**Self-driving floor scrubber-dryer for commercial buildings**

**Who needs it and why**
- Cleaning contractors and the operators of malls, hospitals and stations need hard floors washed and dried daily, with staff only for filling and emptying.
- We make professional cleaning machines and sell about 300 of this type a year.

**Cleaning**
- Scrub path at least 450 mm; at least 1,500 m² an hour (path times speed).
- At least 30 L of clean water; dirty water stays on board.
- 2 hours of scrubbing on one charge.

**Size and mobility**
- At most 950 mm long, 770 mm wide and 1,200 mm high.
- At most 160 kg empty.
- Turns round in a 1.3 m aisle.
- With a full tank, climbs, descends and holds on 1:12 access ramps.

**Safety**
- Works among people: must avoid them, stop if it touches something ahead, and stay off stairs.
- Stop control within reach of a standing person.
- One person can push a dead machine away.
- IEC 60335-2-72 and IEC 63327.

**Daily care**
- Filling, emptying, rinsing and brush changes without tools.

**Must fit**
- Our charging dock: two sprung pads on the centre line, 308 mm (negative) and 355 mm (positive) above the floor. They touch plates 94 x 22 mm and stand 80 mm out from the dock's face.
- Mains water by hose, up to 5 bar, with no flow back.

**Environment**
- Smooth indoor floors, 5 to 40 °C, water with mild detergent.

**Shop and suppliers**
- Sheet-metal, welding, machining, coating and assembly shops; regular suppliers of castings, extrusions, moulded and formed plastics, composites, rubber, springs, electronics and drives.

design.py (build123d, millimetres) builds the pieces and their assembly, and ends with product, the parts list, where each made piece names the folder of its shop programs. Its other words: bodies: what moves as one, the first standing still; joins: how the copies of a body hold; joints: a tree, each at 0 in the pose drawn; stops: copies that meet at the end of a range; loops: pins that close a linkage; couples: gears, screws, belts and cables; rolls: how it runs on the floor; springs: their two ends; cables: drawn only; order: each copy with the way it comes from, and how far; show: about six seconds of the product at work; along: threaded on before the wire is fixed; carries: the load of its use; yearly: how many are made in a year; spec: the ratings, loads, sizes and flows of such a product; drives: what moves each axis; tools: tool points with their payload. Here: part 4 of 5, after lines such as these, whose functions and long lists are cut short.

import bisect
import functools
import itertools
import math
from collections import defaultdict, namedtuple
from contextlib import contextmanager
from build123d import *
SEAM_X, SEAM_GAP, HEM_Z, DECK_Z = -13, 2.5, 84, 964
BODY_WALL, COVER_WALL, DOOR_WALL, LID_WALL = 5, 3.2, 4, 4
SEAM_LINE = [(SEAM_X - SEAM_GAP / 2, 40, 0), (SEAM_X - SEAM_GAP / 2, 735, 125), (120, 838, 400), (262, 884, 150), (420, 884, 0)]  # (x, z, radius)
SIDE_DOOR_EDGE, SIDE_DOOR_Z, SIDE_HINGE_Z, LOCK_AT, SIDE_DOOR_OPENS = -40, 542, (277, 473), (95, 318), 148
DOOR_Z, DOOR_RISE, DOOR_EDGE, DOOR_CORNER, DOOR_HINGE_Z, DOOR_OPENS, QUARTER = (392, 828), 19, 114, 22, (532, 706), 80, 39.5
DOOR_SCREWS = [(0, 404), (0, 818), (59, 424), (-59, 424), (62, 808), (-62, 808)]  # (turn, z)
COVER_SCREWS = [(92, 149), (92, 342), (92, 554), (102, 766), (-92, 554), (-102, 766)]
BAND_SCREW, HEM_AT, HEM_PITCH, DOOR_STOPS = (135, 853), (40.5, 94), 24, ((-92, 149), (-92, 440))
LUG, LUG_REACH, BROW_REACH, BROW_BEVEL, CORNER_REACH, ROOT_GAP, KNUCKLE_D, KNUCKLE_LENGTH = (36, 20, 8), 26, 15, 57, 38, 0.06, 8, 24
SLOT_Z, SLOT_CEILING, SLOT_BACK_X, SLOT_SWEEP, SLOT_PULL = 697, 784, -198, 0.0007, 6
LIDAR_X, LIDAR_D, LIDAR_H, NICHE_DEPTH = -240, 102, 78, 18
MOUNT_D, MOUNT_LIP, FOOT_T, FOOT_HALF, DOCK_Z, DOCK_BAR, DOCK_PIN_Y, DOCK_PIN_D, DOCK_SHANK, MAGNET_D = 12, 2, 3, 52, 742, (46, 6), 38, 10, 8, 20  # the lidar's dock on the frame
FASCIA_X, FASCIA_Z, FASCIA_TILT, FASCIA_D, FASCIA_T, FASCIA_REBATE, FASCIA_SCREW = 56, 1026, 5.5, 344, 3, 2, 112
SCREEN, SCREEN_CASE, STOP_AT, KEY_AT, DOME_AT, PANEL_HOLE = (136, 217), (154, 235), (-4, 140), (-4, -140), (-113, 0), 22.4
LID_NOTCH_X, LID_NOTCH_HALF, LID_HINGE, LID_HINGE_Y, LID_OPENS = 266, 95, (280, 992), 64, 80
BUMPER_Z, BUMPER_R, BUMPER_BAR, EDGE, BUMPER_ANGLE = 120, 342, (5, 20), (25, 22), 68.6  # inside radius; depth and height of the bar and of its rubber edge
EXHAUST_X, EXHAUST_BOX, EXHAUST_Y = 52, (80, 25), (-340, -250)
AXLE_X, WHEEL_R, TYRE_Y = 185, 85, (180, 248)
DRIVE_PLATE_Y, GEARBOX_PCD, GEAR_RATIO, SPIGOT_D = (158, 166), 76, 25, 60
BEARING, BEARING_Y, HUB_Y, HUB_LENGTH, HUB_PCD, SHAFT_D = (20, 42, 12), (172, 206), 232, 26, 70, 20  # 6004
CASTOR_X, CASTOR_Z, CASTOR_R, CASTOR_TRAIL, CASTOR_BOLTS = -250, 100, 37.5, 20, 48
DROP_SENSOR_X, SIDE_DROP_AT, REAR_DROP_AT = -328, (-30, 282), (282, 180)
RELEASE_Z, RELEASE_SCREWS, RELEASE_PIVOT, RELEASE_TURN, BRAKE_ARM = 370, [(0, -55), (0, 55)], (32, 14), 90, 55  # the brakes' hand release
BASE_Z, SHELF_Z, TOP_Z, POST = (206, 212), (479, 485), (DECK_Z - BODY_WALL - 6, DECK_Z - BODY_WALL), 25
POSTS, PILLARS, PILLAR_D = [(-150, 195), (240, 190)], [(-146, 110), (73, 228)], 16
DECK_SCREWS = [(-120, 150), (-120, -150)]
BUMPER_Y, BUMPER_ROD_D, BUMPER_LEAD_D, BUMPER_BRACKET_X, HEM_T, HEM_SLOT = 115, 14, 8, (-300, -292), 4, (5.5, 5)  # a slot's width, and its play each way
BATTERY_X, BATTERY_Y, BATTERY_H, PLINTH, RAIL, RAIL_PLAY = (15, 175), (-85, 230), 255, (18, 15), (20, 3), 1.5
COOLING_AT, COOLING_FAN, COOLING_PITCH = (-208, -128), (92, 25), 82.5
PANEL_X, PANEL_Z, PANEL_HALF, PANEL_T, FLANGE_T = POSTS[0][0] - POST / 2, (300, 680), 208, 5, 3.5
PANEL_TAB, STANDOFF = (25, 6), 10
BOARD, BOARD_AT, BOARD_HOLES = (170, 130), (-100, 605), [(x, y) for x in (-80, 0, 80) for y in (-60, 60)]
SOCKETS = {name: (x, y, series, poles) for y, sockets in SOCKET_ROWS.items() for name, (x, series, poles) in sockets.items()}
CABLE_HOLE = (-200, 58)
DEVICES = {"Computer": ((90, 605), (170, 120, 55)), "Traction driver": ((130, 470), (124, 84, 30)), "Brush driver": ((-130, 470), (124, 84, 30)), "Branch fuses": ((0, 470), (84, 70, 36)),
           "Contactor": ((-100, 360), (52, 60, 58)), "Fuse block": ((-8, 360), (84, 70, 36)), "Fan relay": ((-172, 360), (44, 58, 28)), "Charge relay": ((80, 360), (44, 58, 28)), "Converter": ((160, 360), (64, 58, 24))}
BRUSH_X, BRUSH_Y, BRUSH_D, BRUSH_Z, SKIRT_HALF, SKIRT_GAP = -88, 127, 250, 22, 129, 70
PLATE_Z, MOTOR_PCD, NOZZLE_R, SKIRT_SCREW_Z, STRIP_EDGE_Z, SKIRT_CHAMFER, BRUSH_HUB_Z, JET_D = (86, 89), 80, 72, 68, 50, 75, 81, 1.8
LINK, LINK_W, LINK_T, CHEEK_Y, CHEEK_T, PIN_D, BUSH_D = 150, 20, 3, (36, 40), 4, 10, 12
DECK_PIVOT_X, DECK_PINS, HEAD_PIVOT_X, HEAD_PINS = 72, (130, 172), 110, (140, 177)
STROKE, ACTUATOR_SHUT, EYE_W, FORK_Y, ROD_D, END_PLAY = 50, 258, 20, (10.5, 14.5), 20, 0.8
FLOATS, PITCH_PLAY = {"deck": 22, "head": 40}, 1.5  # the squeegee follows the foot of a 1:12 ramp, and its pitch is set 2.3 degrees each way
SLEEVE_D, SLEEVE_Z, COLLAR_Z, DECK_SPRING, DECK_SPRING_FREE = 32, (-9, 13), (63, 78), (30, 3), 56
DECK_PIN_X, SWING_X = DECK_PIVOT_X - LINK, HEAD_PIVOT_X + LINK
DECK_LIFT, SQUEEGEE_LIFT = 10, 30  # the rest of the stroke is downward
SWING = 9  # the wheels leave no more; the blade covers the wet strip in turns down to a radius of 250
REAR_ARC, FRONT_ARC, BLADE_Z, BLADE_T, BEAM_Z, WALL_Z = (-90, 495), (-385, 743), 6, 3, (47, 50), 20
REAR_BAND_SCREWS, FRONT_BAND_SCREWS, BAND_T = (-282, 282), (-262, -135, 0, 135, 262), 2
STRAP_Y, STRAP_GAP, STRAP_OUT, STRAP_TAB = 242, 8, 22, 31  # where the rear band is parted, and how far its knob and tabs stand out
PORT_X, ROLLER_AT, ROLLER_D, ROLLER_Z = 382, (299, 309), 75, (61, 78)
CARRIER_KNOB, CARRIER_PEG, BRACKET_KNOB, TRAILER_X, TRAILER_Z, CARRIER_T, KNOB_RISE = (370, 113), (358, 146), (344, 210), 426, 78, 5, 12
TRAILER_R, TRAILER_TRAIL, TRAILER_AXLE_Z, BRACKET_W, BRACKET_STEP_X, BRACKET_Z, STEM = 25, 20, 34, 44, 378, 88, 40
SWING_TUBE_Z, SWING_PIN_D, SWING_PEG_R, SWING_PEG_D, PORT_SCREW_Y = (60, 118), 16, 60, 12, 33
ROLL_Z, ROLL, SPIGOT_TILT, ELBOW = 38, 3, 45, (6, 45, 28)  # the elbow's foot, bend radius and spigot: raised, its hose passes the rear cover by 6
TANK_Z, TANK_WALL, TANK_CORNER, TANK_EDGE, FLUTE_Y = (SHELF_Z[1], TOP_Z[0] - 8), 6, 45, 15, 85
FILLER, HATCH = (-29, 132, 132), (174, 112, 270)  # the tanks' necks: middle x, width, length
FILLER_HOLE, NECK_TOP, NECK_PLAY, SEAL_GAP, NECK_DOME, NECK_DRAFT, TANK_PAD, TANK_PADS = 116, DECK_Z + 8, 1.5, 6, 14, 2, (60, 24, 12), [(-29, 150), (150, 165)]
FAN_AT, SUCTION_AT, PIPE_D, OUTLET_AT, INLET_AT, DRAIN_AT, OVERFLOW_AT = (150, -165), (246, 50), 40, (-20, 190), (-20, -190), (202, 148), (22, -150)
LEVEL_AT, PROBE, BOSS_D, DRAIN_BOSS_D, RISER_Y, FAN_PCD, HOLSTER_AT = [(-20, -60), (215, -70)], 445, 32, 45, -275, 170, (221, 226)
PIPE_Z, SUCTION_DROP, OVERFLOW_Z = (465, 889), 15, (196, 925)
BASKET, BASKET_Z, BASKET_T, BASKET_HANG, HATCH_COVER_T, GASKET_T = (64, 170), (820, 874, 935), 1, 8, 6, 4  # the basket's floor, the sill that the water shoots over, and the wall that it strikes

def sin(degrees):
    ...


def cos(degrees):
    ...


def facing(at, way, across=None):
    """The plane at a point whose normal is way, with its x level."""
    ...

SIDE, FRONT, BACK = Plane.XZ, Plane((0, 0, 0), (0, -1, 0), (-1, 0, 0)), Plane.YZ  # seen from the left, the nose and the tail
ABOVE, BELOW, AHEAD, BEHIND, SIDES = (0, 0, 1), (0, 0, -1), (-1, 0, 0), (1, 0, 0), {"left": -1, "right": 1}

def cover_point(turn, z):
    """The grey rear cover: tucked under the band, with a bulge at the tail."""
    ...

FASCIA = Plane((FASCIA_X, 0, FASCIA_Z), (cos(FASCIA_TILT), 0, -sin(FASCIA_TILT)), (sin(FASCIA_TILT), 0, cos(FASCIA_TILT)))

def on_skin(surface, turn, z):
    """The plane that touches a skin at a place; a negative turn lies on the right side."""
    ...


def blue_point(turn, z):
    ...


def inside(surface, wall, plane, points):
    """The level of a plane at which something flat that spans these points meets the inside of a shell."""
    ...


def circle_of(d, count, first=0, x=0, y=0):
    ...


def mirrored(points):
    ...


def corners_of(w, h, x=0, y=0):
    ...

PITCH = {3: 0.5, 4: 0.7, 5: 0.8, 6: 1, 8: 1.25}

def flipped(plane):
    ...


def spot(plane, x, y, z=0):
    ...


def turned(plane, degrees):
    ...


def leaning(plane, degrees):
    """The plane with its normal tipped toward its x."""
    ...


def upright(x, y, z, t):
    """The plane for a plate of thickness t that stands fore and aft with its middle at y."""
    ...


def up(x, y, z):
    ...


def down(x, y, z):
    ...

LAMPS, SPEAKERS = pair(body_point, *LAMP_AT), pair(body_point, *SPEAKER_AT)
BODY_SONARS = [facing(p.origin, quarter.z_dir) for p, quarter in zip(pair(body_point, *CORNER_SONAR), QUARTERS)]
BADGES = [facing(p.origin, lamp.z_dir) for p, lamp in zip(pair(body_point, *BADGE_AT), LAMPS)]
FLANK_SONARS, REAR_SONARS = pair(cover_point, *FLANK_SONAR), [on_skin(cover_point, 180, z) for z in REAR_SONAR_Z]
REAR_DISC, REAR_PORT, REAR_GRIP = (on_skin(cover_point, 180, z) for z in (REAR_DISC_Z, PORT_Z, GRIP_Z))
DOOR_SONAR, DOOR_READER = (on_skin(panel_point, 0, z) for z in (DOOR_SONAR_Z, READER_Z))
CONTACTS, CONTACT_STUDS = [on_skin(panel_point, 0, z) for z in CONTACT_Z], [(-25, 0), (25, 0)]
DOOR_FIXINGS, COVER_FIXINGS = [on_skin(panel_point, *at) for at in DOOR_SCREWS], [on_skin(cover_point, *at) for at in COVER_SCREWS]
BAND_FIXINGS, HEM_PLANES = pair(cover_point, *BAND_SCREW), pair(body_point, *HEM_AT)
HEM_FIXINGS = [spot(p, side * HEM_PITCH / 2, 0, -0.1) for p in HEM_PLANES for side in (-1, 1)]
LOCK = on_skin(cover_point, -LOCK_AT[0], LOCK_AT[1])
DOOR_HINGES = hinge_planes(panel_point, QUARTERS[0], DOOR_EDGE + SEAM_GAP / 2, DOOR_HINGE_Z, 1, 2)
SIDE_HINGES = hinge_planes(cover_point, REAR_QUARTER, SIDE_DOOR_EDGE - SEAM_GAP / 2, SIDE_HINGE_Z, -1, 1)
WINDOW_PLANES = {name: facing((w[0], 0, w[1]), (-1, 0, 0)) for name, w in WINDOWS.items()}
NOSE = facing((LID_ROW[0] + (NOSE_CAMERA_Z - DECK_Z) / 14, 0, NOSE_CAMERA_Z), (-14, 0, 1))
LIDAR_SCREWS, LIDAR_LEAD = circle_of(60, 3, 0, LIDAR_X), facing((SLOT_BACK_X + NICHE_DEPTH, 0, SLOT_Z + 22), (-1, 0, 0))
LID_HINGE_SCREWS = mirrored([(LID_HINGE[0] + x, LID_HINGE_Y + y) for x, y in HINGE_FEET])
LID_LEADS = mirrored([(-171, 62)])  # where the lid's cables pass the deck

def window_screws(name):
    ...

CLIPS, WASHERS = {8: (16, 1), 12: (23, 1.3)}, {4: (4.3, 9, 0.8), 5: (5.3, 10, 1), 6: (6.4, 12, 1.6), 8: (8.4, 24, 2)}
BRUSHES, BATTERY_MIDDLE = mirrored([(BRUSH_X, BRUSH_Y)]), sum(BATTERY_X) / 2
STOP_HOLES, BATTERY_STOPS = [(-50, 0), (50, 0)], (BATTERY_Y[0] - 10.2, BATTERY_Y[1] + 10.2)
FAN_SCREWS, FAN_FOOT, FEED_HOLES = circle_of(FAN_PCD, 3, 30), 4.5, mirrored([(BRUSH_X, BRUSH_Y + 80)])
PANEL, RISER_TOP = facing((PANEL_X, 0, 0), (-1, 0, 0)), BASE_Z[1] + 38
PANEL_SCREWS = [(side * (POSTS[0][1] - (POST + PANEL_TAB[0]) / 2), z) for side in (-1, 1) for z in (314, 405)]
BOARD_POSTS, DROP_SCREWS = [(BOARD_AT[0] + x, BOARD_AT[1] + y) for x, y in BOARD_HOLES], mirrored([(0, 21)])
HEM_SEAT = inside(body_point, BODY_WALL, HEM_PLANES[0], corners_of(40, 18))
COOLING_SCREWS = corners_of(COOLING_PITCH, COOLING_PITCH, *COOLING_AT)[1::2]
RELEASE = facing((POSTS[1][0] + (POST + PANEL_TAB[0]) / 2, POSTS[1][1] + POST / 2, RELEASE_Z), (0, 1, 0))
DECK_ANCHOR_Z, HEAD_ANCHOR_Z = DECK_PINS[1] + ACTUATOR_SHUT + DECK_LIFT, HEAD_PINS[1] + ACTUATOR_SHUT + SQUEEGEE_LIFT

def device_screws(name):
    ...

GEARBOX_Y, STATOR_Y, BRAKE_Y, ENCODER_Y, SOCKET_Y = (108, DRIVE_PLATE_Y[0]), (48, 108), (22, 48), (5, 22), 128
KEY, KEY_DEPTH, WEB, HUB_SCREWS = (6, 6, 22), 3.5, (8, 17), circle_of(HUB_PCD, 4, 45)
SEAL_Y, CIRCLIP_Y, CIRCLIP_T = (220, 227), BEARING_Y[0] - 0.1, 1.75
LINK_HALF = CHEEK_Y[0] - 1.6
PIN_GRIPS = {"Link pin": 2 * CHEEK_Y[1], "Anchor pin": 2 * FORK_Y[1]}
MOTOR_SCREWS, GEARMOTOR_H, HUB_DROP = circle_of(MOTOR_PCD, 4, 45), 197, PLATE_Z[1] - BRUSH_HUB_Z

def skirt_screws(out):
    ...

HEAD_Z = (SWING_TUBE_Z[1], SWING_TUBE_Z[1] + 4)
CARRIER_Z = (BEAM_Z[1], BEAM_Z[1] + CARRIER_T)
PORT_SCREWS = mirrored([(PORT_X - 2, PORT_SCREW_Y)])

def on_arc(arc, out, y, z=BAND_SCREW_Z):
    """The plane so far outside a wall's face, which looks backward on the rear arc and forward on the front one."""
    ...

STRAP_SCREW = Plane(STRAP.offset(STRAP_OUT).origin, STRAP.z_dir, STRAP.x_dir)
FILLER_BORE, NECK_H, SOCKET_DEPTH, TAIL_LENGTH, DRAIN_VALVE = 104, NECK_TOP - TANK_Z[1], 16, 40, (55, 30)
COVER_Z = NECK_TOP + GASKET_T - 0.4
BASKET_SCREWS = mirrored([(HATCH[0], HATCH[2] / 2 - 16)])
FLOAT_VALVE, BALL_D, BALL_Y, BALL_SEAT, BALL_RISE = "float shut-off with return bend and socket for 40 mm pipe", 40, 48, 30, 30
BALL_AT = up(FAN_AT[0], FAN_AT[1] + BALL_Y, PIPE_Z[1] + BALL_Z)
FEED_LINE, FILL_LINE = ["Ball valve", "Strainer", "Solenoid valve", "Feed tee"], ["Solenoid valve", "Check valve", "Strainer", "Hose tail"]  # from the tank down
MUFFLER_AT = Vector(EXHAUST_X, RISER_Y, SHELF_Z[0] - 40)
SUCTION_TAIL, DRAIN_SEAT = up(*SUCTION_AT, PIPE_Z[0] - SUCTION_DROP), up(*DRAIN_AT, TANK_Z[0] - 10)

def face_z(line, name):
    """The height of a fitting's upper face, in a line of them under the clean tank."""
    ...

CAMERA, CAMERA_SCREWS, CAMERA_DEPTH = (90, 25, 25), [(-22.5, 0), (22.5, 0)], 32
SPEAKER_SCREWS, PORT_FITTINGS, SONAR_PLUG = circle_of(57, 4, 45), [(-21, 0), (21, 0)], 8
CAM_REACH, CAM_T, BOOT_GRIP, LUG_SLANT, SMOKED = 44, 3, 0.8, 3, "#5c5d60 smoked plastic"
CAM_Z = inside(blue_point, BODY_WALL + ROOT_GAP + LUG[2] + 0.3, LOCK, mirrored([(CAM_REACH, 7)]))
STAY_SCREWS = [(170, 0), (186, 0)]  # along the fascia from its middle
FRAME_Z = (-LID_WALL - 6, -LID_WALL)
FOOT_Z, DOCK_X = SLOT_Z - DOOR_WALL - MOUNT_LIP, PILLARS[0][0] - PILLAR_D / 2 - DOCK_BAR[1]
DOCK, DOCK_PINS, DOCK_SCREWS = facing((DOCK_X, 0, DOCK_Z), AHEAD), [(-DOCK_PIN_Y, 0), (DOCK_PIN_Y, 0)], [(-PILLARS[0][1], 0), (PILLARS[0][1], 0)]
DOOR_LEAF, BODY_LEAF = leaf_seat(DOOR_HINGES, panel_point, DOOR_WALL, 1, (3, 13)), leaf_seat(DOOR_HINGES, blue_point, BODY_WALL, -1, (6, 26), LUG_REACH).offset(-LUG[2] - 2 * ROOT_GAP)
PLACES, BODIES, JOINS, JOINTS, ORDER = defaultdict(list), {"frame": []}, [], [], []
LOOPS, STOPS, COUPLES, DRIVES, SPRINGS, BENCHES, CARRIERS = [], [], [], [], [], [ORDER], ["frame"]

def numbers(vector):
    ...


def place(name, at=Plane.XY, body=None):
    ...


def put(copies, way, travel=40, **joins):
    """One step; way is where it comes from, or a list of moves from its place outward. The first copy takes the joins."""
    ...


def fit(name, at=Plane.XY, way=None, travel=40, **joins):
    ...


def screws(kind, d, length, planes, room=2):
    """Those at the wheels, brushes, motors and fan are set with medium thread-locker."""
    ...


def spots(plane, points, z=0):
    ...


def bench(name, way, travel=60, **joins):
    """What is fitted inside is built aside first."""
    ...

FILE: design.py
@contextmanager
def carried_by(body):
    CARRIERS.append(body)
    yield
    CARRIERS.pop()


def joint(name, on, at, axis, kind="hinge", **more):
    """The joint bears the name of the body that it moves."""
    JOINTS.append({"name": name, "type": kind, "on": on, "moves": name, "at": numbers(at), "axis": numbers(axis), **more})


def pin_through(name, x, z, way=(0, -1, 0)):
    head = Plane((x, 0, z), ABOVE, way).offset(PIN_GRIPS[name] / 2)
    copy = fit(name, head, travel=PIN_GRIPS[name] + 6)
    fit("Pin clip", head.offset(-PIN_GRIPS[name] - END_PLAY - 1.025), BELOW, 14)
    return copy


def hub_on(seat):
    """Keys a hub to a shaft's end."""
    fit("Key", Plane(seat.from_local_coords((SHAFT_D / 2 - KEY_DEPTH, 0, HUB_LENGTH / 2)), seat.y_dir, seat.x_dir), travel=8)
    hub = fit("Hub", seat, travel=30)
    fit("End washer", seat.offset(HUB_LENGTH), travel=10)
    screws("Button screw", 8, 16, [seat.offset(HUB_LENGTH + WASHERS[8][2])])
    return hub


def castor(name, on, at, pieces, trail, drop, way=BELOW):
    axle = Plane(at.from_local_coords((trail, 0, -drop)), (1, 0, 0), (0, 1, 0))
    joint(f"{name} swivel", on, at.origin, ABOVE)
    joint(f"{name} wheel", f"{name} swivel", axle.origin, (0, -1, 0))
    return put([place(pieces[0], at, on), place(pieces[1], at, f"{name} swivel"), *(place(piece, axle, f"{name} wheel") for piece in pieces[2:])], way, 60)


def weld_chassis():
    """MIG fillets in a jig; the pins' holes are reamed in line afterwards."""
    base = fit("Base plate")
    for side in SIDES.values():
        plate_ = fit("Drive plate", upright(AXLE_X, side * sum(DRIVE_PLATE_Y) / 2, WHEEL_R, 8), BELOW, weld=base)
        for x in (AXLE_X - 46, AXLE_X + 46):
            fit("Gusset", Plane((x + 2 * side, side * DRIVE_PLATE_Y[0], BASE_Z[0]), (0, -side, 0), (-side, 0, 0)), BELOW, weld=[base, plate_])
        fit("Link cheek", upright(0, side * sum(CHEEK_Y) / 2, 0, CHEEK_T), BELOW, weld=base)
        fit("Bumper bracket", spot(BACK, side * BUMPER_Y, BUMPER_Z, BUMPER_BRACKET_X[0]), BELOW, weld=base)
    legs = [fit("Castor leg", upright(CASTOR_X, side * 44, CASTOR_Z + CHEEK_T, CHEEK_T), BELOW, weld=base) for side in SIDES.values()]
    fit("Castor seat", up(CASTOR_X, 0, CASTOR_Z), BELOW, weld=legs)
    for hem in HEM_PLANES:
        fit("Hem bracket", hem, BELOW, weld=base)
    for side in SIDES.values():
        fit("Battery rail", Plane((BATTERY_MIDDLE + side * ((BATTERY_X[1] - BATTERY_X[0]) / 2 + PLINTH[0] + RAIL[1] + RAIL_PLAY), sum(BATTERY_Y) / 2, BASE_Z[1] + RAIL[0]), (-side, 0, 0), (0, -side, 0)), ABOVE, weld=base)
    riser = fit("Exhaust riser", up(EXHAUST_X, RISER_Y, 0), BELOW, 60, weld=base)
    box = fit("Exhaust box", up(EXHAUST_X, EXHAUST_Y[1], HEM_Z - 0.5 - EXHAUST_BOX[1] / 2), BELOW, weld=riser)
    fit("Exhaust cap", upright(EXHAUST_X, EXHAUST_Y[1] + 1, HEM_Z - 0.5 - EXHAUST_BOX[1] / 2, 2), BELOW, weld=box)
    posts = [fit("Post", up(*at, 0), weld=base) for at in mirrored(POSTS)]
    for at in spots(PANEL, PANEL_SCREWS, -PANEL_TAB[1]):
        fit("Panel tab", at, weld=posts[at.origin.Y > 0])
    for at in spots(RELEASE, RELEASE_SCREWS, -PANEL_TAB[1]):
        fit("Panel tab", at, weld=posts[-1])
    shelf = fit("Shelf", weld=posts)
    for name, x, z in (("Deck anchor", DECK_PIN_X, DECK_ANCHOR_Z), ("Squeegee anchor", SWING_X, HEAD_ANCHOR_Z)):
        for side in SIDES.values():
            fit(name, upright(x, side * sum(FORK_Y) / 2, z, CHEEK_T), BELOW, weld=shelf)


def fit_drives():
    for name, side in SIDES.items():
        axle, wheel, rotor = Plane((AXLE_X, 0, WHEEL_R), (0, 0, 1), (0, side, 0)), f"{name} wheel", f"{name} rotor"
        case, carrier, stator, spindle, *_ = put([place("Gearbox case", axle), place("Gearbox carrier", axle, wheel), place("Drive stator", axle), place("Drive rotor", axle, rotor), place("Drive brake", axle), place("Drive encoder", axle)],
                                                 [(0, -4 * side, 0), (0, 0, -150)])
        with bench(f"{name} axle", axle.z_dir, 60):
            housing = fit("Bearing housing", axle)
            with bench(f"{name} shaft", -axle.z_dir, 110), carried_by(wheel):
                shaft = fit("Wheel shaft", axle)
                for y, way in zip(BEARING_Y, (-1, 1)):
                    put([place("Bearing inner ring", axle.offset(y)), place("Bearing outer ring", axle.offset(y), "frame")], axle.z_dir * way, 60, press=shaft)
                fit("Key", Plane(axle.from_local_coords((SHAFT_D / 2 - KEY_DEPTH, 0, SOCKET_Y + 15)), axle.y_dir, axle.x_dir), travel=8)
            fit("Circlip", axle.offset(CIRCLIP_Y - CIRCLIP_T), -axle.z_dir, 45, snap=housing)  # set in its groove with pliers
            fit("Lip seal", axle.offset(SEAL_Y[0]), travel=40, press=housing)
            with carried_by(wheel):
                fit("Seal sleeve", axle)
        screws("Cap screw", 8, 30, spots(axle, circle_of(GEARBOX_PCD, 4, 45), DRIVE_PLATE_Y[1] + 8))
        with carried_by(wheel):
            hub_on(axle.offset(HUB_Y))
            rim, _ = put([place(piece, axle.offset(HUB_Y)) for piece in ("Wheel", "Tyre")], axle.z_dir, 90)
            screws("Button screw", 6, 16, spots(axle, HUB_SCREWS, HUB_Y + WEB[1]))
            fit("Hub cap", axle.offset(HUB_Y), snap=rim)
        joint(wheel, "frame", axle.offset(BEARING_Y[1]).origin, (0, -1, 0))
        joint(rotor, "frame", axle.offset(STATOR_Y[1]).origin, (0, -1, 0))
        COUPLES.append({"follows": rotor, "drive": wheel, "ratio": GEAR_RATIO, "between": [spindle, carrier], "unit": True})
        DRIVES.append({"joint": wheel, "by": [stator, spindle], "rated": 21, "peak": 40, "speed": 675, "brake": True})
    seat = up(CASTOR_X, 0, CASTOR_Z)
    castor("castor", "frame", seat, ["Castor plate", "Castor fork", "Castor wheel"], CASTOR_TRAIL, CASTOR_Z - CASTOR_R)
    screws("Button screw", 6, 16, spots(flipped(seat), corners_of(CASTOR_BOLTS, CASTOR_BOLTS), 3))
    for at in spots(seat, corners_of(CASTOR_BOLTS, CASTOR_BOLTS), CHEEK_T):
        fit("Nyloc M6", at, travel=12)
    for at in (up(DROP_SENSOR_X, 0, CASTOR_Z), *(turned(up(*at, BASE_Z[0]), 90) for at in mirrored([SIDE_DROP_AT])), *(up(*at, BASE_Z[0]) for at in mirrored([REAR_DROP_AT]))):
        fit("Drop sensor", at, BELOW)
        screws("Button screw", 4, 8, spots(flipped(at), DROP_SCREWS, 3))


def fit_release():
    base, lever = put([place("Release base", RELEASE), place("Release lever", RELEASE, "brake release")], RELEASE.z_dir)
    screws("Button screw", 5, 10, spots(RELEASE, RELEASE_SCREWS, 3))
    joint("brake release", "frame", RELEASE.from_local_coords((0, *RELEASE_PIVOT)), -RELEASE.x_dir, range=[0, RELEASE_TURN], after={"lock": 90, "side door": SIDE_DOOR_OPENS}, holds_by=[lever, base])
    STOPS.append({"joint": "brake release", "at": RELEASE_TURN, "between": [lever, base]})


def hang_lift(name, pivot_x, pin_x, heights, anchor_z, rise, way_in, sprung=False):
    """Two parallel links on the chassis, and the actuator that raises their far ends; gives the actuator's rod."""
    eye, lift, floats = up(pin_x, 0, heights[1]), f"{name} lift", f"{name} float"
    with bench(f"{name} actuator", *way_in), carried_by(lift):
        case, rod = put([place("Actuator case", up(pin_x, 0, anchor_z), f"{name} actuator"), place("Actuator rod" if sprung else "Long-slot rod", eye)], ABOVE)
        if sprung:
            fit("Spring collar", eye, BELOW, 90, clamp=rod)
            seats = [numbers(eye.offset(z).origin) for z in (SLEEVE_Z[1], COLLAR_Z[0])]
            SPRINGS.append({"copy": put([place("Deck spring", eye.offset(SLEEVE_Z[1]), floats)], BELOW, 75)[0], "from": [floats, seats[0]], "to": [lift, seats[1]]})
        put([place("Float sleeve", eye, floats)], BELOW, 25)
    pin_through("Anchor pin", pin_x, anchor_z)
    for which, z, lie in (("upper", heights[1], up), ("lower", heights[0], down)):
        with bench(f"{name} {which} link", way_in[0], 200), carried_by(f"{name} {which} link"):
            link = fit("Link", lie(min(pivot_x, pin_x), 0, z))
            for x, y in mirrored([(pivot_x, LINK_HALF), (pin_x, LINK_HALF)]):
                fit("Bush", facing((x, y, z), (0, y, 0)), travel=8, press=link)
        pin_through("Link pin", pivot_x, z)
        joint(f"{name} {which} link", "frame", (pivot_x, 0, z), (0, 1, 0), range=[-16, 16])
    joint(f"{name} actuator", "frame", (pin_x, 0, anchor_z), (0, 1, 0), range=[-2, 2])
    joint(lift, f"{name} actuator", (pin_x, 0, anchor_z - 150), ABOVE, "slide", range=[rise - STROKE, rise], after={floats: 0})
    joint(floats, lift, eye.origin, ABOVE, "slide", range=[0, FLOATS[name]], after={lift: rise - STROKE}, holds_by="load")
    joint(name, f"{name} upper link", eye.origin, (0, 1, 0), range=[-16, 16])
    LOOPS.extend({"between": [body, name], "at": [pin_x, 0, z], "axis": [0, 1, 0]} for body, z in zip((f"{name} lower link", floats), heights))
    STOPS.extend({"joint": lift, "at": at, "between": [rod, case]} for at in (rise - STROKE, rise))
    DRIVES.append({"joint": lift, "by": [case, rod], "rated": 750, "peak": 1000, "speed": 10, "brake": True})
    return rod


def hang_on(name, rod, x, z):
    """Pins a deck or a head to its upper link; the pin runs in the rod's slot."""
    upper = pin_through("Link pin", x, z)
    STOPS.extend({"joint": f"{name} float", "at": at, "between": [upper, rod]} for at in (0, FLOATS[name]))


def fit_deck():
    rod = hang_lift("deck", DECK_PIVOT_X, DECK_PIN_X, DECK_PINS, DECK_ANCHOR_Z, DECK_LIFT, (BELOW, 290), sprung=True)
    with carried_by("deck"):
        with bench("deck", BELOW, 120):
            deck, rounds = fit("Deck plate"), [turned(up(x, y, 0), 0 if y > 0 else 180) for x, y in BRUSHES]
            for side, at in zip(SIDES.values(), rounds):  # TIG fillets
                fit("Deck cheek", upright(DECK_PIN_X, side * sum(CHEEK_Y) / 2, 0, CHEEK_T), ABOVE, weld=deck)
                fit("Deck wall", at, BELOW, weld=deck)
            for at in rounds:
                fit("Skirt", at, BELOW, 70)
                fit("Skirt strip", at, BELOW, 70)
                screws("Button screw", 5, 10, [Plane(at.location * p.location) for p in skirt_screws(5)])
                fit("Nozzle", spot(at, 0, NOZZLE_R, PLATE_Z[1]))
                fit("Nyloc M6", flipped(spot(at, 0, NOZZLE_R, PLATE_Z[0])), travel=12)
        pin_through("Link pin", DECK_PIN_X, DECK_PINS[0])
        hang_on("deck", rod, DECK_PIN_X, DECK_PINS[1])
        for (name, side), at in zip(SIDES.items(), BRUSHES):
            brush, seat = f"{name} brush", down(*at, BRUSH_HUB_Z)
            motor = put([place("Brush motor", up(*at, PLATE_Z[1])), place("Brush spindle", seat, brush)], [(0, 0, 160), (0, 220 * side, 0)])
            screws("Button screw", 6, 12, spots(down(*at, PLATE_Z[0]), MOTOR_SCREWS))
            with carried_by(brush):
                hub = hub_on(seat)
                screws("Cap screw", 6, 8, spots(seat, HUB_SCREWS, WEB[0]))  # their heads drive the brush
                fit("Brush", seat, travel=26, magnet=hub)
            joint(brush, "deck", (*at, PLATE_Z[1]), (0, 0, side))
            DRIVES.append({"joint": brush, "by": motor, "rated": 15, "peak": 30, "speed": 960})


def build_squeegee():
    beam = fit("Beam")
    for wall in ("Rear wall", "Front wall"):  # TIG stitches
        fit(wall, way=BELOW, weld=beam)
    for at in mirrored([ROLLER_AT]):
        fit("Roller pin", up(*at, 0), weld=beam)
    for name, point in (("Carrier stud", CARRIER_KNOB), ("Knob stud", BRACKET_KNOB), ("Carrier peg", CARRIER_PEG)):
        for at in mirrored([point]):
            fit(name, up(*at, BEAM_Z[0]), BELOW, 70, press=beam)  # self-clinching, with a ribbed head
    for name in ("Front blade", "Front band", "Rear blade", "Band end"):
        fit(name, way=BELOW, travel=50)
    with bench("rear band", BELOW, 50):
        band = fit("Rear band")
        fit("Band nut", flipped(STRAP_SCREW).offset(STRAP_GAP / 2 + BAND_T), travel=6, press=band)  # self-clinching
    for arc, ys in ((FRONT_ARC, FRONT_BAND_SCREWS), (REAR_ARC, REAR_BAND_SCREWS)):
        screws("Button screw", 5, 10, [on_arc(arc, BLADE_T + BAND_T, y) for y in ys])
    fit("Band knob", STRAP_SCREW.offset(STRAP_GAP / 2 + BAND_T), travel=22)
    fit("Suction elbow")
    screws("Button screw", 5, 16, spots(up(0, 0, BEAM_Z[1] + 5), PORT_SCREWS))
    for at in PORT_SCREWS:
        fit("Nyloc M5", down(*at, BEAM_Z[0]), travel=12)
    for name, side in SIDES.items():
        at, y = up(ROLLER_AT[0], side * ROLLER_AT[1], 0), side * BRACKET_KNOB[1]
        with carried_by(f"{name} roller"):
            fit("Wall roller", at)
        joint(f"{name} roller", "squeegee roll", at.offset(ROLLER_Z[0]).origin, ABOVE)
        fit("Washer M6", at.offset(ROLLER_Z[1] + 0.3), travel=12)
        fit("Dome nut", at.offset(ROLLER_Z[1] + 0.3 + WASHERS[6][2]), travel=12)
        fit("Trailer bracket", up(0, y, 0))
        fit("Star knob", up(BRACKET_KNOB[0], y, BEAM_Z[1] + 3))
        with bench(f"{name} trailer", BELOW, 60):
            castor(f"{name} trailer", "squeegee roll", up(TRAILER_X, y, TRAILER_Z), ["Trailer stem", "Trailer fork", "Trailer hub", "Trailer tyre"], TRAILER_TRAIL, TRAILER_Z - TRAILER_AXLE_Z)
            fit("Stem nut", up(TRAILER_X, y, BRACKET_Z - 4))
        fit("Star knob", up(TRAILER_X, y, BRACKET_Z + 3))


def fit_head():
    rod = hang_lift("head", HEAD_PIVOT_X, SWING_X, HEAD_PINS, HEAD_ANCHOR_Z, SQUEEGEE_LIFT, (BEHIND, 120))  # its own weight, 55 N, loads the squeegee
    pivot = up(SWING_X, 0, 0)
    with carried_by("head"):
        with bench("head", BEHIND, 120):
            tube = fit("Swing tube", pivot)
            fit("Squeegee head", pivot, weld=tube)
            stop = fit("Swing stop", pivot.offset(SWING_TUBE_Z[0]), BELOW, weld=tube)
            for at in (pivot.offset(HEAD_Z[1]), flipped(pivot.offset(SWING_TUBE_Z[0]))):
                fit("Swing bush", at, travel=15, press=tube)
            with carried_by("squeegee"):
                with bench("carrier", BELOW, 90), carried_by("squeegee roll"):
                    carrier = fit("Carrier", up(0, 0, CARRIER_Z[0]))
                    peg = fit("Swing peg", spot(pivot, SWING_PEG_R, 0), weld=carrier)
                    for x in (-FORK_Y[1], FORK_Y[0]):
                        fit("Roll lug", spot(BACK, 0, ROLL_Z, SWING_X + x), BELOW, weld=carrier)
                    foot = put([place("Swing pin", pivot, "squeegee")], ABOVE)[0]
                    pin_through("Anchor pin", SWING_X, ROLL_Z, AHEAD)
                fit("Swing clip", pivot.offset(HEAD_Z[1] + 1.125), AHEAD, 30)
        for side in SIDES.values():
            cheek = Plane((SWING_X, 0, HEAD_PINS[0]), ABOVE, (0, side, 0))
            fit("Pitch bolt", flipped(cheek.offset(CHEEK_Y[0])), travel=24)
            fit("Washer M6", cheek.offset(CHEEK_Y[1]), travel=14)
            fit("Nyloc M6", cheek.offset(CHEEK_Y[1] + WASHERS[6][2]), travel=14)
        hang_on("head", rod, SWING_X, HEAD_PINS[1])
    joint("squeegee", "head", pivot.offset(SWING_TUBE_Z[1]).origin, ABOVE, range=[-SWING, SWING], holds_by="load")
    joint("squeegee roll", "squeegee", pivot.offset(ROLL_Z).origin, BEHIND, range=[-ROLL, ROLL], after={"head lift": SQUEEGEE_LIFT, "head float": 0}, holds_by="load")
    STOPS.extend({"joint": "squeegee", "at": at, "between": [peg, stop]} for at in (-SWING, SWING))
    STOPS.extend({"joint": "squeegee roll", "at": at, "between": [carrier, foot]} for at in (-ROLL, ROLL))


def fit_squeegee():
    with carried_by("squeegee roll"):
        with bench("squeegee", BEHIND, 200):
            build_squeegee()
        for at in mirrored([CARRIER_KNOB]):
            fit("Knob spacer", up(*at, CARRIER_Z[1]))
            fit("Star knob", up(*at, CARRIER_Z[1] + KNOB_RISE), travel=30)


def fit_electrics():
    for at in mirrored([CABLE_HOLE]) + FEED_HOLES:
        fit("Grommet", up(*at, BASE_Z[0]), travel=12)
    fit("Cooling fan", up(*COOLING_AT, BASE_Z[1]))
    screws("Button screw", 4, 30, spots(up(0, 0, BASE_Z[1] + COOLING_FAN[1]), COOLING_SCREWS))
    with bench("panel", AHEAD, 60):
        panel = fit("Electrics panel", PANEL)
        for at in spots(PANEL, BOARD_POSTS):
            fit("Standoff", at, BEHIND, 12, press=panel)  # self-clinching
        fit("Control board", spot(PANEL, *BOARD_AT, STANDOFF))
        screws("Button screw", 3, 6, spots(PANEL, BOARD_POSTS, STANDOFF + 1.6))
        for name, (at, _) in DEVICES.items():
            fit(name, spot(PANEL, *at, PANEL_T))
            screws("Button screw", 4, 8, spots(spot(PANEL, *at, PANEL_T + FLANGE_T), device_screws(name)))
    screws("Button screw", 5, 12, spots(PANEL, PANEL_SCREWS, PANEL_T))
    for y in BATTERY_STOPS:
        if y > 0:
            fit("Battery", up(BATTERY_MIDDLE, 0, BASE_Z[1]), (0, 1, 0), 400)
        fit("Battery stop", up(BATTERY_MIDDLE, y, BASE_Z[1]))
        screws("Button screw", 6, 16, spots(up(BATTERY_MIDDLE, y, BASE_Z[1] + 8), STOP_HOLES))


def socketed(name, at, ring, depth, pipe, way):
    """A fitting with an O-ring in its socket."""
    with bench(name.lower(), way):
        fitting = put([place(name, at), *([place("Float ball", BALL_AT, "float")] if name == "Float cage" else [])], ABOVE)[0]
        fit(ring, at.offset(-depth), BELOW if pipe else ABOVE, 20, press=[fitting, pipe] if pipe else [])


def fit_cages(pipes):
    """Both go in and out through the hatch."""
    for name, (x, y), middle, drop, pipe in zip(("Float cage", "Inlet bend"), (FAN_AT, SUCTION_AT), (BALL_Y / 2, 0), (0, SUCTION_DROP), pipes):
        socketed(name, up(x, y, PIPE_Z[1] - drop), "Pipe O-ring", SOCKET_DEPTH / 2, pipe, [(0, 0, SOCKET_DEPTH + 0.5), (HATCH[0] - x, -y - middle, 0), (0, 0, 160)])
    joint("float", "frame", BALL_AT.origin, ABOVE, "slide", range=[0, BALL_RISE], holds_by="load")
    STOPS.extend({"joint": "float", "at": at, "between": ["Float ball-1", "Float cage-1"]} for at in (0, BALL_RISE))


def fit_tanks():
    socketed("Fan", up(*FAN_AT, SHELF_Z[0]), "Pipe O-ring", 6, None, [(0, 0, -16), (-90, -230, 0)])
    screws("Button screw", 5, 10, [down(FAN_AT[0] + x, FAN_AT[1] + y, SHELF_Z[0] - FAN_FOOT) for x, y in FAN_SCREWS], 170)
    socketed("Muffler", Plane(MUFFLER_AT), "Riser O-ring", MUFFLER_AT.Z - RISER_TOP + 6, "Exhaust riser-1", [(0, 0, 14), (0, -90, 0)])
    with bench("clean tank", ABOVE, 300):  # necks and bosses are spin-welded, pipes hot-gas welded
        vessel = fit("Clean tank")
        fit("Tank neck", up(FILLER[0], 0, TANK_Z[1]), travel=10, weld=vessel)
        for at in (OUTLET_AT, INLET_AT, LEVEL_AT[0]):
            fit("Tank boss", up(*at, TANK_Z[0]), BELOW, 10, weld=vessel)
        fit("Overflow pipe", up(*OVERFLOW_AT, 0), BELOW, 450, weld=vessel)
        fit("Level sensor", up(*LEVEL_AT[0], TANK_Z[0] - 8), BELOW, PROBE + 10)
    with bench("recovery tank", ABOVE, 90):
        vessel = fit("Recovery tank")
        for name, at in (("Tank boss", LEVEL_AT[1]), ("Drain boss", DRAIN_AT)):
            fit(name, up(*at, TANK_Z[0]), BELOW, 10, weld=vessel)
        pipes = [fit("Standpipe", up(*at, -drop), BELOW, 430, weld=vessel) for at, drop in ((FAN_AT, 0), (SUCTION_AT, SUCTION_DROP))]
        fit("Pipe tail", SUCTION_TAIL, BELOW, 20, weld=pipes[1])
        fit_cages(pipes)
        fit("Level sensor", up(*LEVEL_AT[1], TANK_Z[0] - 8), BELOW, PROBE + 10)
    for at, line in ((OUTLET_AT, FEED_LINE), (INLET_AT, FILL_LINE)):
        for name in line:
            fit(name, up(*at, face_z(line, name)), [(0, 0, -20), (0, at[1], 0)])
    fit("Drain valve", DRAIN_SEAT, [(0, 0, -20), (0, 200, 0)])
    holster = fit("Drain holster", up(*HOLSTER_AT, BASE_Z[1]))
    screws("Button screw", 6, 10, [up(*HOLSTER_AT, BASE_Z[1] + 3)], 30)
    fit("Drain cap", up(*HOLSTER_AT, BASE_Z[1]), clamp=holster)
    for at in mirrored(PILLARS):
        fit("Pillar", up(*at, 0), travel=480)
        screws("Button screw", 6, 16, [down(*at, SHELF_Z[0])])
    pads = [fit("Tank pad", up(*at, TANK_Z[1])) for at in mirrored(TANK_PADS)]  # their adhesive side up
    fit("Top plate", travel=120, glue=pads)
    screws("Countersunk screw", 6, 20, spots(up(0, 0, TOP_Z[1] - 0.04), mirrored(PILLARS)))
    with bench("dock", AHEAD):
        bar = fit("Dock bar", DOCK.offset(-DOCK_BAR[1]))
        for at in spots(DOCK, DOCK_PINS):
            fit("Dock pin", at, travel=10, press=bar)
        fit("Dock magnet", DOCK.offset(-DOCK_BAR[1]), travel=10, glue=bar)
    screws("Button screw", 5, 16, spots(DOCK, DOCK_SCREWS))


def close_tanks(body):
    for name in ("Filler seal", "Hatch seal"):
        fit(name, travel=30, press=body)  # rubber, pushed onto the deck's edge
    fit("Filler cap", up(FILLER[0], 0, TANK_Z[1]))
    with bench("hatch cover", ABOVE, 180):
        cover = fit("Hatch cover", up(0, 0, COVER_Z))
        gasket = fit("Hatch gasket", up(0, 0, COVER_Z - GASKET_T), BELOW, glue=cover)
        screws("Button screw", 5, 25, spots(up(0, 0, COVER_Z + HATCH_COVER_T), BASKET_SCREWS))
        for at in BASKET_SCREWS:
            fit("Basket spacer", down(*at, COVER_Z), travel=22)
        fit("Debris basket", way=BELOW)
        for at in BASKET_SCREWS:
            fit("Nyloc M5", down(*at, COVER_Z - BASKET_HANG - BASKET_T), travel=12)
    JOINS.append([gasket, "Recovery tank-1", "rests"])


def lug(body, fixing, turn, wall=None, name="Lug", span=(LUG_REACH - 10, LUG_REACH - 1), gap=0.01):
    """A lug that is hot-gas welded inside the body and reaches under a door or cover; an insert comes up to a wall so thick."""
    at, slant = turned(fixing, turn), LUG_SLANT * (name == "Cover lug")
    top = inside(blue_point, BODY_WALL, leaning(at, slant), mirrored([(x, LUG[1] / 2 - 1) for x in span])) - gap
    copy = fit(name, leaning(at.offset((top - LUG[2]) / cos(slant)), slant), -at.z_dir, 20, weld=body)
    if wall:
        fit("Insert", at.offset(-wall - 0.02), travel=12, press=copy)  # knurled and melted in
    return at.offset(top), copy


def dress_body():
    body = fit("Body shell")
    for fixing, (turn, z) in zip(DOOR_FIXINGS, DOOR_SCREWS):
        if z < DOOR_HINGE_Z[0]:
            lug(body, fixing, -90, DOOR_WALL)
        elif turn:
            lug(body, fixing, 90, DOOR_WALL, "Corner lug", (23, CORNER_REACH))
        else:
            lug(body, fixing, 90, DOOR_WALL, "Brow lug", (BROW_REACH + 10,), 0)
    for fixing, (turn, z) in zip(COVER_FIXINGS, COVER_SCREWS):
        if z < SEAM_LINE[1][1]:
            lug(body, fixing, 90 + math.copysign(90, turn), COVER_WALL, "Cover lug", (13, LUG_REACH), 0)
        else:
            lug(body, fixing, 90 + math.copysign(38, turn), COVER_WALL)
    for at in DOOR_STOPS:
        top, copy = lug(body, on_skin(cover_point, *at), 0)
        fit("Door buffer", top, travel=10, press=copy)
    keeper = lug(body, spot(on_skin(blue_point, -87.8, LOCK_AT[1]), 0, 8), -90)[1]
    for hinge in DOOR_HINGES:
        seat = turned(Plane(hinge.location * BODY_LEAF.location), 90)
        fit("Hinge insert", flipped(seat), travel=12, press=lug(body, seat.offset(LUG[2] + BODY_WALL), 0, span=(-9, LUG_REACH - 1), gap=ROOT_GAP)[1])
        fit("Body leaf", hinge, [hinge.x_dir * 0.1 - seat.z_dir * 0.5, hinge.x_dir * 30])
        screws("Button screw", 4, 8, [flipped(seat).offset(1.7 * BODY_LEAF.z_dir.Z)])
    for name, planes in (("Sonar", BODY_SONARS), ("Marker lamp", LAMPS), ("Lid grommet", spots(up(0, 0, DECK_Z), LID_LEADS))):
        for at in planes:
            fit(name, at, travel=25, press=body)  # rubber, pushed in past its barb, as on the covers and doors
    for at in BADGES:  # hot-gas welded from behind, like the bezels
        fit("Badge", at, travel=25, weld=body)
    for at in SPEAKERS:
        fit("Speaker bezel", at, travel=12, weld=body)
        fit("Speaker", at, -at.z_dir, 12)
        screws("Countersunk screw", 3, 10, spots(at, SPEAKER_SCREWS, -1.03))
    for name, at in WINDOW_PLANES.items():
        with bench(f"{name.lower()} window", AHEAD, 40):
            fit(f"{name} pane", at.offset(-3), BEHIND, glue=fit(f"{name} window frame", at))
        with bench(f"{name.lower()} camera", BEHIND, 40):
            bracket = fit(f"{name} camera bracket", at)
            for nut in spots(at, window_screws(name), -BODY_WALL - 1.5):
                fit("Clinch nut", flipped(nut), travel=6, press=bracket)  # self-clinching
            fit("Depth camera", at.offset(-CAMERA_DEPTH))
            screws("Button screw", 3, 6, spots(flipped(at), CAMERA_SCREWS, CAMERA_DEPTH + 1.5))
        screws("Button screw", 3, 10, spots(at, window_screws(name), 1.5))
    for k, at in enumerate(CONTACTS):
        with bench(f"contact {k + 1}", at.z_dir, 25):
            contact = fit("Contact", at)
            for stud in spots(at, CONTACT_STUDS, 3):
                fit("Contact stud", flipped(stud), at.z_dir, 30, press=contact)  # self-clinching, its head dressed flush
        for x, _ in CONTACT_STUDS:
            seat = flipped(spot(at, x, 0, inside(blue_point, BODY_WALL, at, circle_of(10, 8, 0, x))))
            fit("Washer M5", seat, travel=20)
            fit("Nut M5", seat.offset(WASHERS[5][2]), travel=20)
        terminal = seat.offset(WASHERS[5][2] + 4.7)
        fit("Washer M5", terminal, travel=15)
        fit("Nut M5", terminal.offset(WASHERS[5][2]), travel=15)
    return keeper


def dress_cover(keeper):
    cover = fit("Rear cover")
    for name, at in (("Sonar", FLANK_SONARS[0]), *(("Sonar", at) for at in REAR_SONARS), ("Rear insert", REAR_DISC), ("Grip cup", REAR_GRIP), ("Port plate", REAR_PORT)):
        fit(name, at, travel=25, **{"press" if name == "Sonar" else "glue": cover})
    for name, at in zip(("Fill coupling", "Charge socket"), spots(REAR_PORT, PORT_FITTINGS)):
        fit(name, at, -at.z_dir, 20)
        fit("Panel nut", at.offset(-0.5), travel=12)
    leaves = [fit("Cover leaf", hinge, hinge.x_dir - hinge.z_dir * 0.05, 30, glue=cover) for hinge in SIDE_HINGES]
    with bench("side door", (0, 1, 0), 80), carried_by("side door"):
        door = fit("Side door")
        fit("Sonar", FLANK_SONARS[1], travel=25, press=door)
        for hinge in SIDE_HINGES:
            fit("Side door leaf", hinge, -hinge.x_dir - hinge.z_dir * 0.05, 30, glue=door)
        lock = put([place("Lock barrel", LOCK), place("Lock plug", LOCK, "lock")], LOCK.z_dir, 22)
        fit("Lock nut", flipped(LOCK).offset(COVER_WALL + 0.2), travel=16)
        with carried_by("lock"):
            cam = fit("Lock cam", LOCK.offset(CAM_Z - CAM_T), -LOCK.z_dir, 6)
            screws("Button screw", 4, 8, [flipped(LOCK.offset(CAM_Z - CAM_T))])
    for hinge, leaf in zip(SIDE_HINGES, leaves):
        hinge_pin(hinge, leaf)
    joint("lock", "side door", LOCK.origin, LOCK.z_dir, range=[0, 90], holds_by=lock[::-1])
    joint("side door", "frame", SIDE_HINGES[0].origin, -SIDE_HINGES[0].y_dir, range=[0, SIDE_DOOR_OPENS], after={"lock": 90}, holds_by=[cam, keeper])


def hinge_pin(hinge, leaf):
    along = hinge.y_dir * math.copysign(1, hinge.y_dir.Z)
    fit("Hinge pin", Plane(hinge.origin - along * KNUCKLE_LENGTH / 2, hinge.x_dir, along), travel=26, press=leaf)

def fit_shells():
    with bench("body", ABOVE, 920):
        keeper = dress_body()
    for at in spots(up(0, 0, DECK_Z), DECK_SCREWS):
        fit("Washer M5", at)
        screws("Button screw", 5, 12, [at.offset(WASHERS[5][2])])
    close_tanks("Body shell-1")
    screws("Button screw", 4, 16, HEM_FIXINGS)
    for at in HEM_FIXINGS:
        seat = flipped(at.offset(0.1 + HEM_SEAT - HEM_T))
        fit("Washer M4", seat, travel=10)
        fit("Nyloc M4", seat.offset(WASHERS[4][2]), travel=10)
    with bench("rear cover", BEHIND, 420):
        dress_cover(keeper)
    screws("Button screw", 4, 10, COVER_FIXINGS + BAND_FIXINGS)
    with bench("front door", [Vector(-1, 0, DOOR_HINGES[0].y_dir.X / DOOR_HINGES[0].y_dir.Z) * 14, (-200, 0, 0)]), carried_by("front door"):
        door = fit("Front door")
        fit("Sonar", DOOR_SONAR, travel=25, press=door)
        fit("Dock reader", DOOR_READER, travel=25, glue=door)
        fit("Light strip", way=AHEAD, travel=180, glue=door)
        for hinge in DOOR_HINGES:
            fit("Door leaf", hinge, -Plane(hinge.location * DOOR_LEAF.location).x_dir - hinge.z_dir * 0.05, 30, glue=door)
        for at in LIDAR_SCREWS:
            fit("Lidar mount", up(*at, SLOT_Z), travel=10, press=door)
        put([place(f"Lidar {name}", up(LIDAR_X, 0, SLOT_Z + MOUNT_LIP)) for name in ("base", "window", "rim", "top")], AHEAD, 120)
        fit("Lidar foot", way=[(0, 0, -2), (120, 0, 0)])
        screws("Button screw", 5, 20, [down(*at, FOOT_Z - FOOT_T) for at in LIDAR_SCREWS])
    for k, hinge in enumerate(DOOR_HINGES):
        hinge_pin(hinge, f"Body leaf-{k + 1}")
    undone = {f"door screw {k + 1}": 15 * 360 for k in range(len(DOOR_FIXINGS))}
    for (name, turns), at in zip(undone.items(), DOOR_FIXINGS):
        with carried_by(name):
            screw = screws("Button screw", 4, 10, [at])[0]
        joint(name, "frame", at.origin, at.z_dir, "screw", pitch=PITCH[4], range=[0, turns], comes_out=True)
    joint("front door", "frame", DOOR_HINGES[0].origin, -DOOR_HINGES[0].y_dir, range=[0, DOOR_OPENS], after=undone, holds_by=[screw, door])


def fit_bumper():
    seats = [Plane((BUMPER_BRACKET_X[0], side * BUMPER_Y, BUMPER_Z), (0, side, 0), AHEAD) for side in SIDES.values()]
    with bench("bumper", AHEAD, 80):
        bar = fit("Bumper bar")
        for at in seats:
            fit("Bumper rod", at, BEHIND, weld=bar)
        fit("Safety edge", way=AHEAD, glue=bar)
    for at in seats:
        back = flipped(at).offset(BUMPER_BRACKET_X[1] - BUMPER_BRACKET_X[0])
        fit("End washer", back, travel=10)
        screws("Button screw", 8, 20, [back.offset(WASHERS[8][2])])


def fit_lid():
    top = FASCIA.offset(-FASCIA_REBATE)
    for y in (-LID_HINGE_Y, LID_HINGE_Y):
        stay = put([place("Stay base", up(LID_HINGE[0], y, LID_HINGE[1])), place("Stay arm", spot(FASCIA, 0, y), "lid")], ABOVE)
    screws("Button screw", 5, 16, spots(up(0, 0, DECK_Z + 4), LID_HINGE_SCREWS))
    with carried_by("lid"):
        fit("Lid frame", FASCIA)
        screws("Countersunk screw", 4, 12, spots(FASCIA, mirrored([(x, LID_HINGE_Y) for x, _ in STAY_SCREWS]), FRAME_Z[1] - 0.04))
        with bench("lid", ABOVE, 90):
            fit("Nose camera", NOSE, travel=20, glue=fit("Lid"))
        with bench("fascia", FASCIA.z_dir, 60):
            put([place("Screen case", top), place("Screen", top)], -top.z_dir, 10, glue=fit("Fascia", top))
            for names, at in ((("Stop switch", "Stop cap"), STOP_AT), (("Key switch",), KEY_AT), (("Beacon base", "Beacon dome"), DOME_AT)):
                put([place(name, spot(top, *at, FASCIA_T)) for name in names], top.z_dir, 45)
                fit("Panel nut", flipped(spot(top, *at)), travel=40)
        screws("Button screw", 4, 10, spots(top, corners_of(2 * FASCIA_SCREW, 2 * FASCIA_SCREW), FASCIA_T))
    joint("lid", "frame", (LID_HINGE[0], 0, LID_HINGE[1]), (0, 1, 0), range=[0, LID_OPENS], holds_by=stay[::-1])
    STOPS.append({"joint": "lid", "at": LID_OPENS, "between": stay[::-1]})


weld_chassis()
fit_drives()
fit_deck()
fit_head()
fit_tanks()
fit_electrics()
fit_release()
fit_shells()
fit_bumper()
fit_lid()
fit_squeegee()


# ---------------------------------------------------------------- cables and hoses
# Rails
#   24 V, 150 A fused: battery to the fuse block, whose bar takes all returns and is bonded to the chassis. The contacts (60 A fuse) and the rear socket (40 A fuse) charge it, each through a channel of the charge relay.
#   24 V switched, 87 A with all at their rating and 147 A for seconds: fuse block, contactor (200 A), then the branch fuses: traction driver and brush driver (each 2 x 15 A, 2 x 30 A peak; 60 A fuse, 10 mm2),
#     fan relay (21 A; 30 A fuse, 6 mm2), and the control board's lift bridges and valves (5.5 A; 10 A fuse).
#   24 V, 5 A fused: fuse block to the control board, and by the key to all of it. 24 V, 10 A fused: to the converter, which the key starts.
#   12 V, 10 A: converter to the computer, which feeds lidar and screen, and the three cameras by USB.
#   5 V, 1 A: the control board's own regulator, for its logic, the sonars and the dock reader.
# Loads and inputs
#   Drive motors, brakes and encoders: traction driver, one hybrid cable each; the brakes close when their output goes dead, and the lever behind the side door opens them by two Bowden cables.
#   Brush motors: brush driver. Both drivers hang on the computer's CAN bus.
#   Actuators (2.4 A each): the control board's two bridges. Valves, relays, lamps, light strip and beacon: its low-side switches. The cooling fan runs while the key is on.
#   Key switch, stop button and the bumper's safety edge: in series with the contactor's coil, so that each cuts wheels, brushes, lifts, fan and valves by wire; so does a charger in the rear socket.
#   The button's second contact, drop and level sensors, dock reader, and the sonars' RS-485 chain: the control board's inputs. The board talks to the computer by RS-485.
#   Lidar (Ethernet), cameras, screen and loudspeakers: the computer.
#   What the rear cover carries unplugs at its own back, within reach of the side door.
# Each hose goes over its spigot under a worm-drive clip, and the cables are tied down along their runs; neither clips nor ties are drawn
CABLES, LANE_X, PLUS, MINUS, SHEATH, HOSE = [], -238, "red rubber", "black rubber", "#4c4e52 rubber", "#b9c4c9 plastic"


def cable(d, finish, *corners, bend=3.2):
    """Straight runs through corners, which are rounded to so many diameters; a body's name carries the corners after it."""
    body, stops, way = "frame", [], []
    for corner in corners:
        if isinstance(corner, str):
            body = corner
        else:
            stops.append((body, Vector(corner)))
    runs = [b - a for (_, a), (_, b) in zip(stops, stops[1:])]
    legs = [0, *(bend * d * math.tan(math.radians(u.get_angle(v)) / 2) for u, v in zip(runs, runs[1:])), 0]
    share = [min(1, (run.length - 1) / (a + b or 1)) for run, a, b in zip(runs, legs, legs[1:])]
    for k, (body, at) in enumerate(stops):
        leg = legs[k] * min(share[max(k - 1, 0):k + 1])
        way += [[body, numbers(at + runs[i].normalized() * leg * sign), numbers(runs[i].normalized())] for i, sign in ((k - 1, -1), (k, 1)) if 0 <= i < len(runs) and (leg > 0.5 or i == min(k, len(runs) - 1))]
    CABLES.append({"d": d, "finish": finish, "through": way})


def socket(name, across=0, lane=LANE_X):
    """A socket of a unit or of the control board, and the place in front of it where its cable turns."""
    if name in SOCKETS:
        at = PANEL.from_local_coords((BOARD_AT[0] + SOCKETS[name][0], BOARD_AT[1] + SOCKETS[name][1], STANDOFF + 1.6))
    else:
        (x, z), (w, h, depth) = DEVICES["Fuse block" if name == "Return bar" else name]
        at = PANEL.from_local_coords((x + across * (w / 2 - 10), z + (h / 2 - 11) * (1 if name == "Return bar" else -1), PANEL_T + depth - 6))
    return [at, Vector(lane, at.Y, at.Z)]


def into(plane, depth, run=14, x=0):
    """The last two corners of a cable that ends behind a fitting."""
    return [plane.from_local_coords((x, 0, -depth - run)), plane.from_local_coords((x, 0, -depth))]


def sonar_plug(plane, side):
    return into(plane, 21, x=side * SONAR_PLUG)


def jumper(d, finish, a, b, lane=LANE_X):
    cable(d, finish, *socket(*a, lane=lane), *socket(*b, lane=lane)[::-1])


def under_panel(y, z=286):
    return [(LANE_X, y, z), (-135, y, z)]


def over_panel(y, z=800):
    return [(LANE_X, y, 677), (-173, y, 677), (-173, y, z)]


def through_base(side, x=0, y=0, z=190):
    at = (CABLE_HOLE[0] + x, side * (CABLE_HOLE[1] + y))
    return [(LANE_X - 4, at[1], 318), (*at, 262), (*at, z)]


def to_lid(side, k):
    """Up through the deck, back along it outside the hatch, and round a loop at the hinge."""
    x, y = LID_LEADS[1][0] + 5 * cos(120 * k), side * (LID_LEADS[1][1] + 5 * sin(120 * k))
    return [*over_panel(side * (72 + 5 * k), 850), (x, y, 925), (x, y, DECK_Z + 28), (-100, side * (100 + 6 * k), DECK_Z + 4), (110, side * (156 + 6 * k), DECK_Z + 4), (205, side * (156 + 6 * k), DECK_Z + 8),
            "lid", (250, side * (120 + 4 * k), DECK_Z + 22), (215, side * (90 + 5 * k), DECK_Z + 29), (150, side * (100 + 6 * k), DECK_Z + 27)]


def to_door(start, z, inset=0):
    """From a socket to the front door's hinge, along it to a height, so that opening only twists the cable, and back inside the door."""
    return [*start, (LANE_X, -130, start[0].Z), (-229, -183, start[0].Z), (-184 - inset, -220 + inset, start[0].Z), "front door", (-182 - inset, -220 + inset, z), (-240, -140, z)]


def left_lane(y, z):
    """Between the deck's actuator, the battery and the overflow pipe."""
    return [(-25, -50, z), (-8, y, z), (90, y, z)]


def wire_power():
    for finish, x, end in ((PLUS, 38, ("Fuse block", -0.6)), (MINUS, 52, ("Return bar", 0))):
        z = BASE_Z[1] + BATTERY_H - 60
        cable(11, finish, (x, BATTERY_Y[1] + 14, z), (x, 244 + x, z), (-100, 222 + x, z), (-182, 186 + x, z - 3), (-244 - x / 4, 150, z - 6), *socket(*end, -244 - x / 4)[::-1])
    jumper(11, PLUS, ("Fuse block", -1), ("Contactor", -0.9), -258)
    jumper(11, PLUS, ("Contactor", 0.9), ("Branch fuses", 0), -258)
    for driver, side in (("Traction driver", 1), ("Brush driver", -1)):
        jumper(7, PLUS, ("Branch fuses", side), (driver, -0.7 * side), -242)
        jumper(7, MINUS, ("Return bar", side), (driver, -0.9 * side))
    jumper(6, PLUS, ("Branch fuses", -0.55), ("Fan relay", 0.9), -242)
    jumper(5, SHEATH, ("Branch fuses", 0.5), ("switched",))
    jumper(5, SHEATH, ("Fuse block", -0.2), ("supply",))
    jumper(5, SHEATH, ("Fuse block", 0.9), ("Converter", -0.6))
    jumper(5, SHEATH, ("Converter", 0.6), ("Computer", 1))
    jumper(7, PLUS, ("Fuse block", 0.15), ("Charge relay", -0.5), -246)
    jumper(6, PLUS, ("Fuse block", 0.5), ("Charge relay", -1))
    earth = PANEL.from_local_coords((*PANEL_SCREWS[3], PANEL_T + 2.7))
    cable(8, "green rubber", *socket("Return bar", -0.35, -232), (-232, earth.Y, earth.Z), earth)
    for plane, finish, end in zip(CONTACTS, (MINUS, PLUS), (("Return bar", 0.35), ("Charge relay", 0.5))):
        cable(7, finish, *socket(*end), *into(plane, 22, 24, 25))
    for finish, y, start in ((PLUS, -170, ("Fan relay", -0.9)), (MINUS, -160, ("Return bar", -0.7))):
        cable(6, finish, *socket(*start), *under_panel(-50, y + 446), *left_lane(-126, y + 436), (150, y, y + 436), (150, y, SHELF_Z[0] - 172))
    fork = Vector(LANE_X, -42, 300)  # where the rear socket's cable parts into its three cores
    for d, finish, end in ((6, PLUS, ("Charge relay", 1)), (6, MINUS, ("Return bar", 0.65)), (3, SHEATH, ("pilot",))):
        cable(d, finish, *socket(*end), fork + Vector(0, 0, 22), fork)
    cable(10, SHEATH, fork, *under_panel(-42, 256), *left_lane(-120, 250), (296, -135, 250), (322, -90, 330), (326, 21, 480), REAR_PORT.from_local_coords((21, -34, -19)))


def wire_motors():
    for name, side in SIDES.items():
        plug_ = (AXLE_X, side * (STATOR_Y[1] - 24))
        cable(9, "orange rubber", *socket("Traction driver", -0.3 * side, -246), (-246, side * CABLE_HOLE[1], 350), *through_base(side, 5, 0, 172), (90, side * 62, 194), (*plug_, 190), (*plug_, WHEEL_R + 50))
        x, y, top = BRUSH_X - 18, side * BRUSH_Y, PLATE_Z[1] + GEARMOTOR_H + 12
        cable(8, SHEATH, *socket("Brush driver", -0.3 * side, -248), (-248, side * 70, 280), (-135, side * 70, 280), (-125, side * 66, 385), "deck", (x, y, 385), (x, y, top))
    cable(5, SHEATH, *socket("deck actuator"), (LANE_X, 0, 278), "deck actuator", (DECK_PIN_X - 40, 0, 278), (DECK_PIN_X - 40, 0, DECK_ANCHOR_Z - 130))
    cable(5, SHEATH, *socket("head actuator"), *under_panel(-58, 268), (-25, -58, 280), (-8, -118, 280), (220, -118, 280), "head actuator", (SWING_X - 40, 0, 290), (SWING_X - 40, 0, HEAD_ANCHOR_Z - 130))
    for name, side, line in (("feed valve", 1, FEED_LINE), ("fill valve", -1, FILL_LINE)):
        z = face_z(line, "Solenoid valve") - 19
        cable(4, SHEATH, *socket(name), *under_panel(side * 34, 292), (-145, side * 45, 400), (-120, side * 165, z + 30 * (side > 0)), (-100, side * OUTLET_AT[1], z), (OUTLET_AT[0] - 52, side * OUTLET_AT[1], z))
    for name, unit in (("contactor", "Contactor"), ("fan relay", "Fan relay"), ("charge relay", "Charge relay")):
        jumper(4, SHEATH, (name,), (unit, 0), -232)
    cable(4, SHEATH, *socket("cooling fan"), (LANE_X, -100, 275), (*COOLING_AT, 262), (*COOLING_AT, BASE_Z[1] + COOLING_FAN[1]))
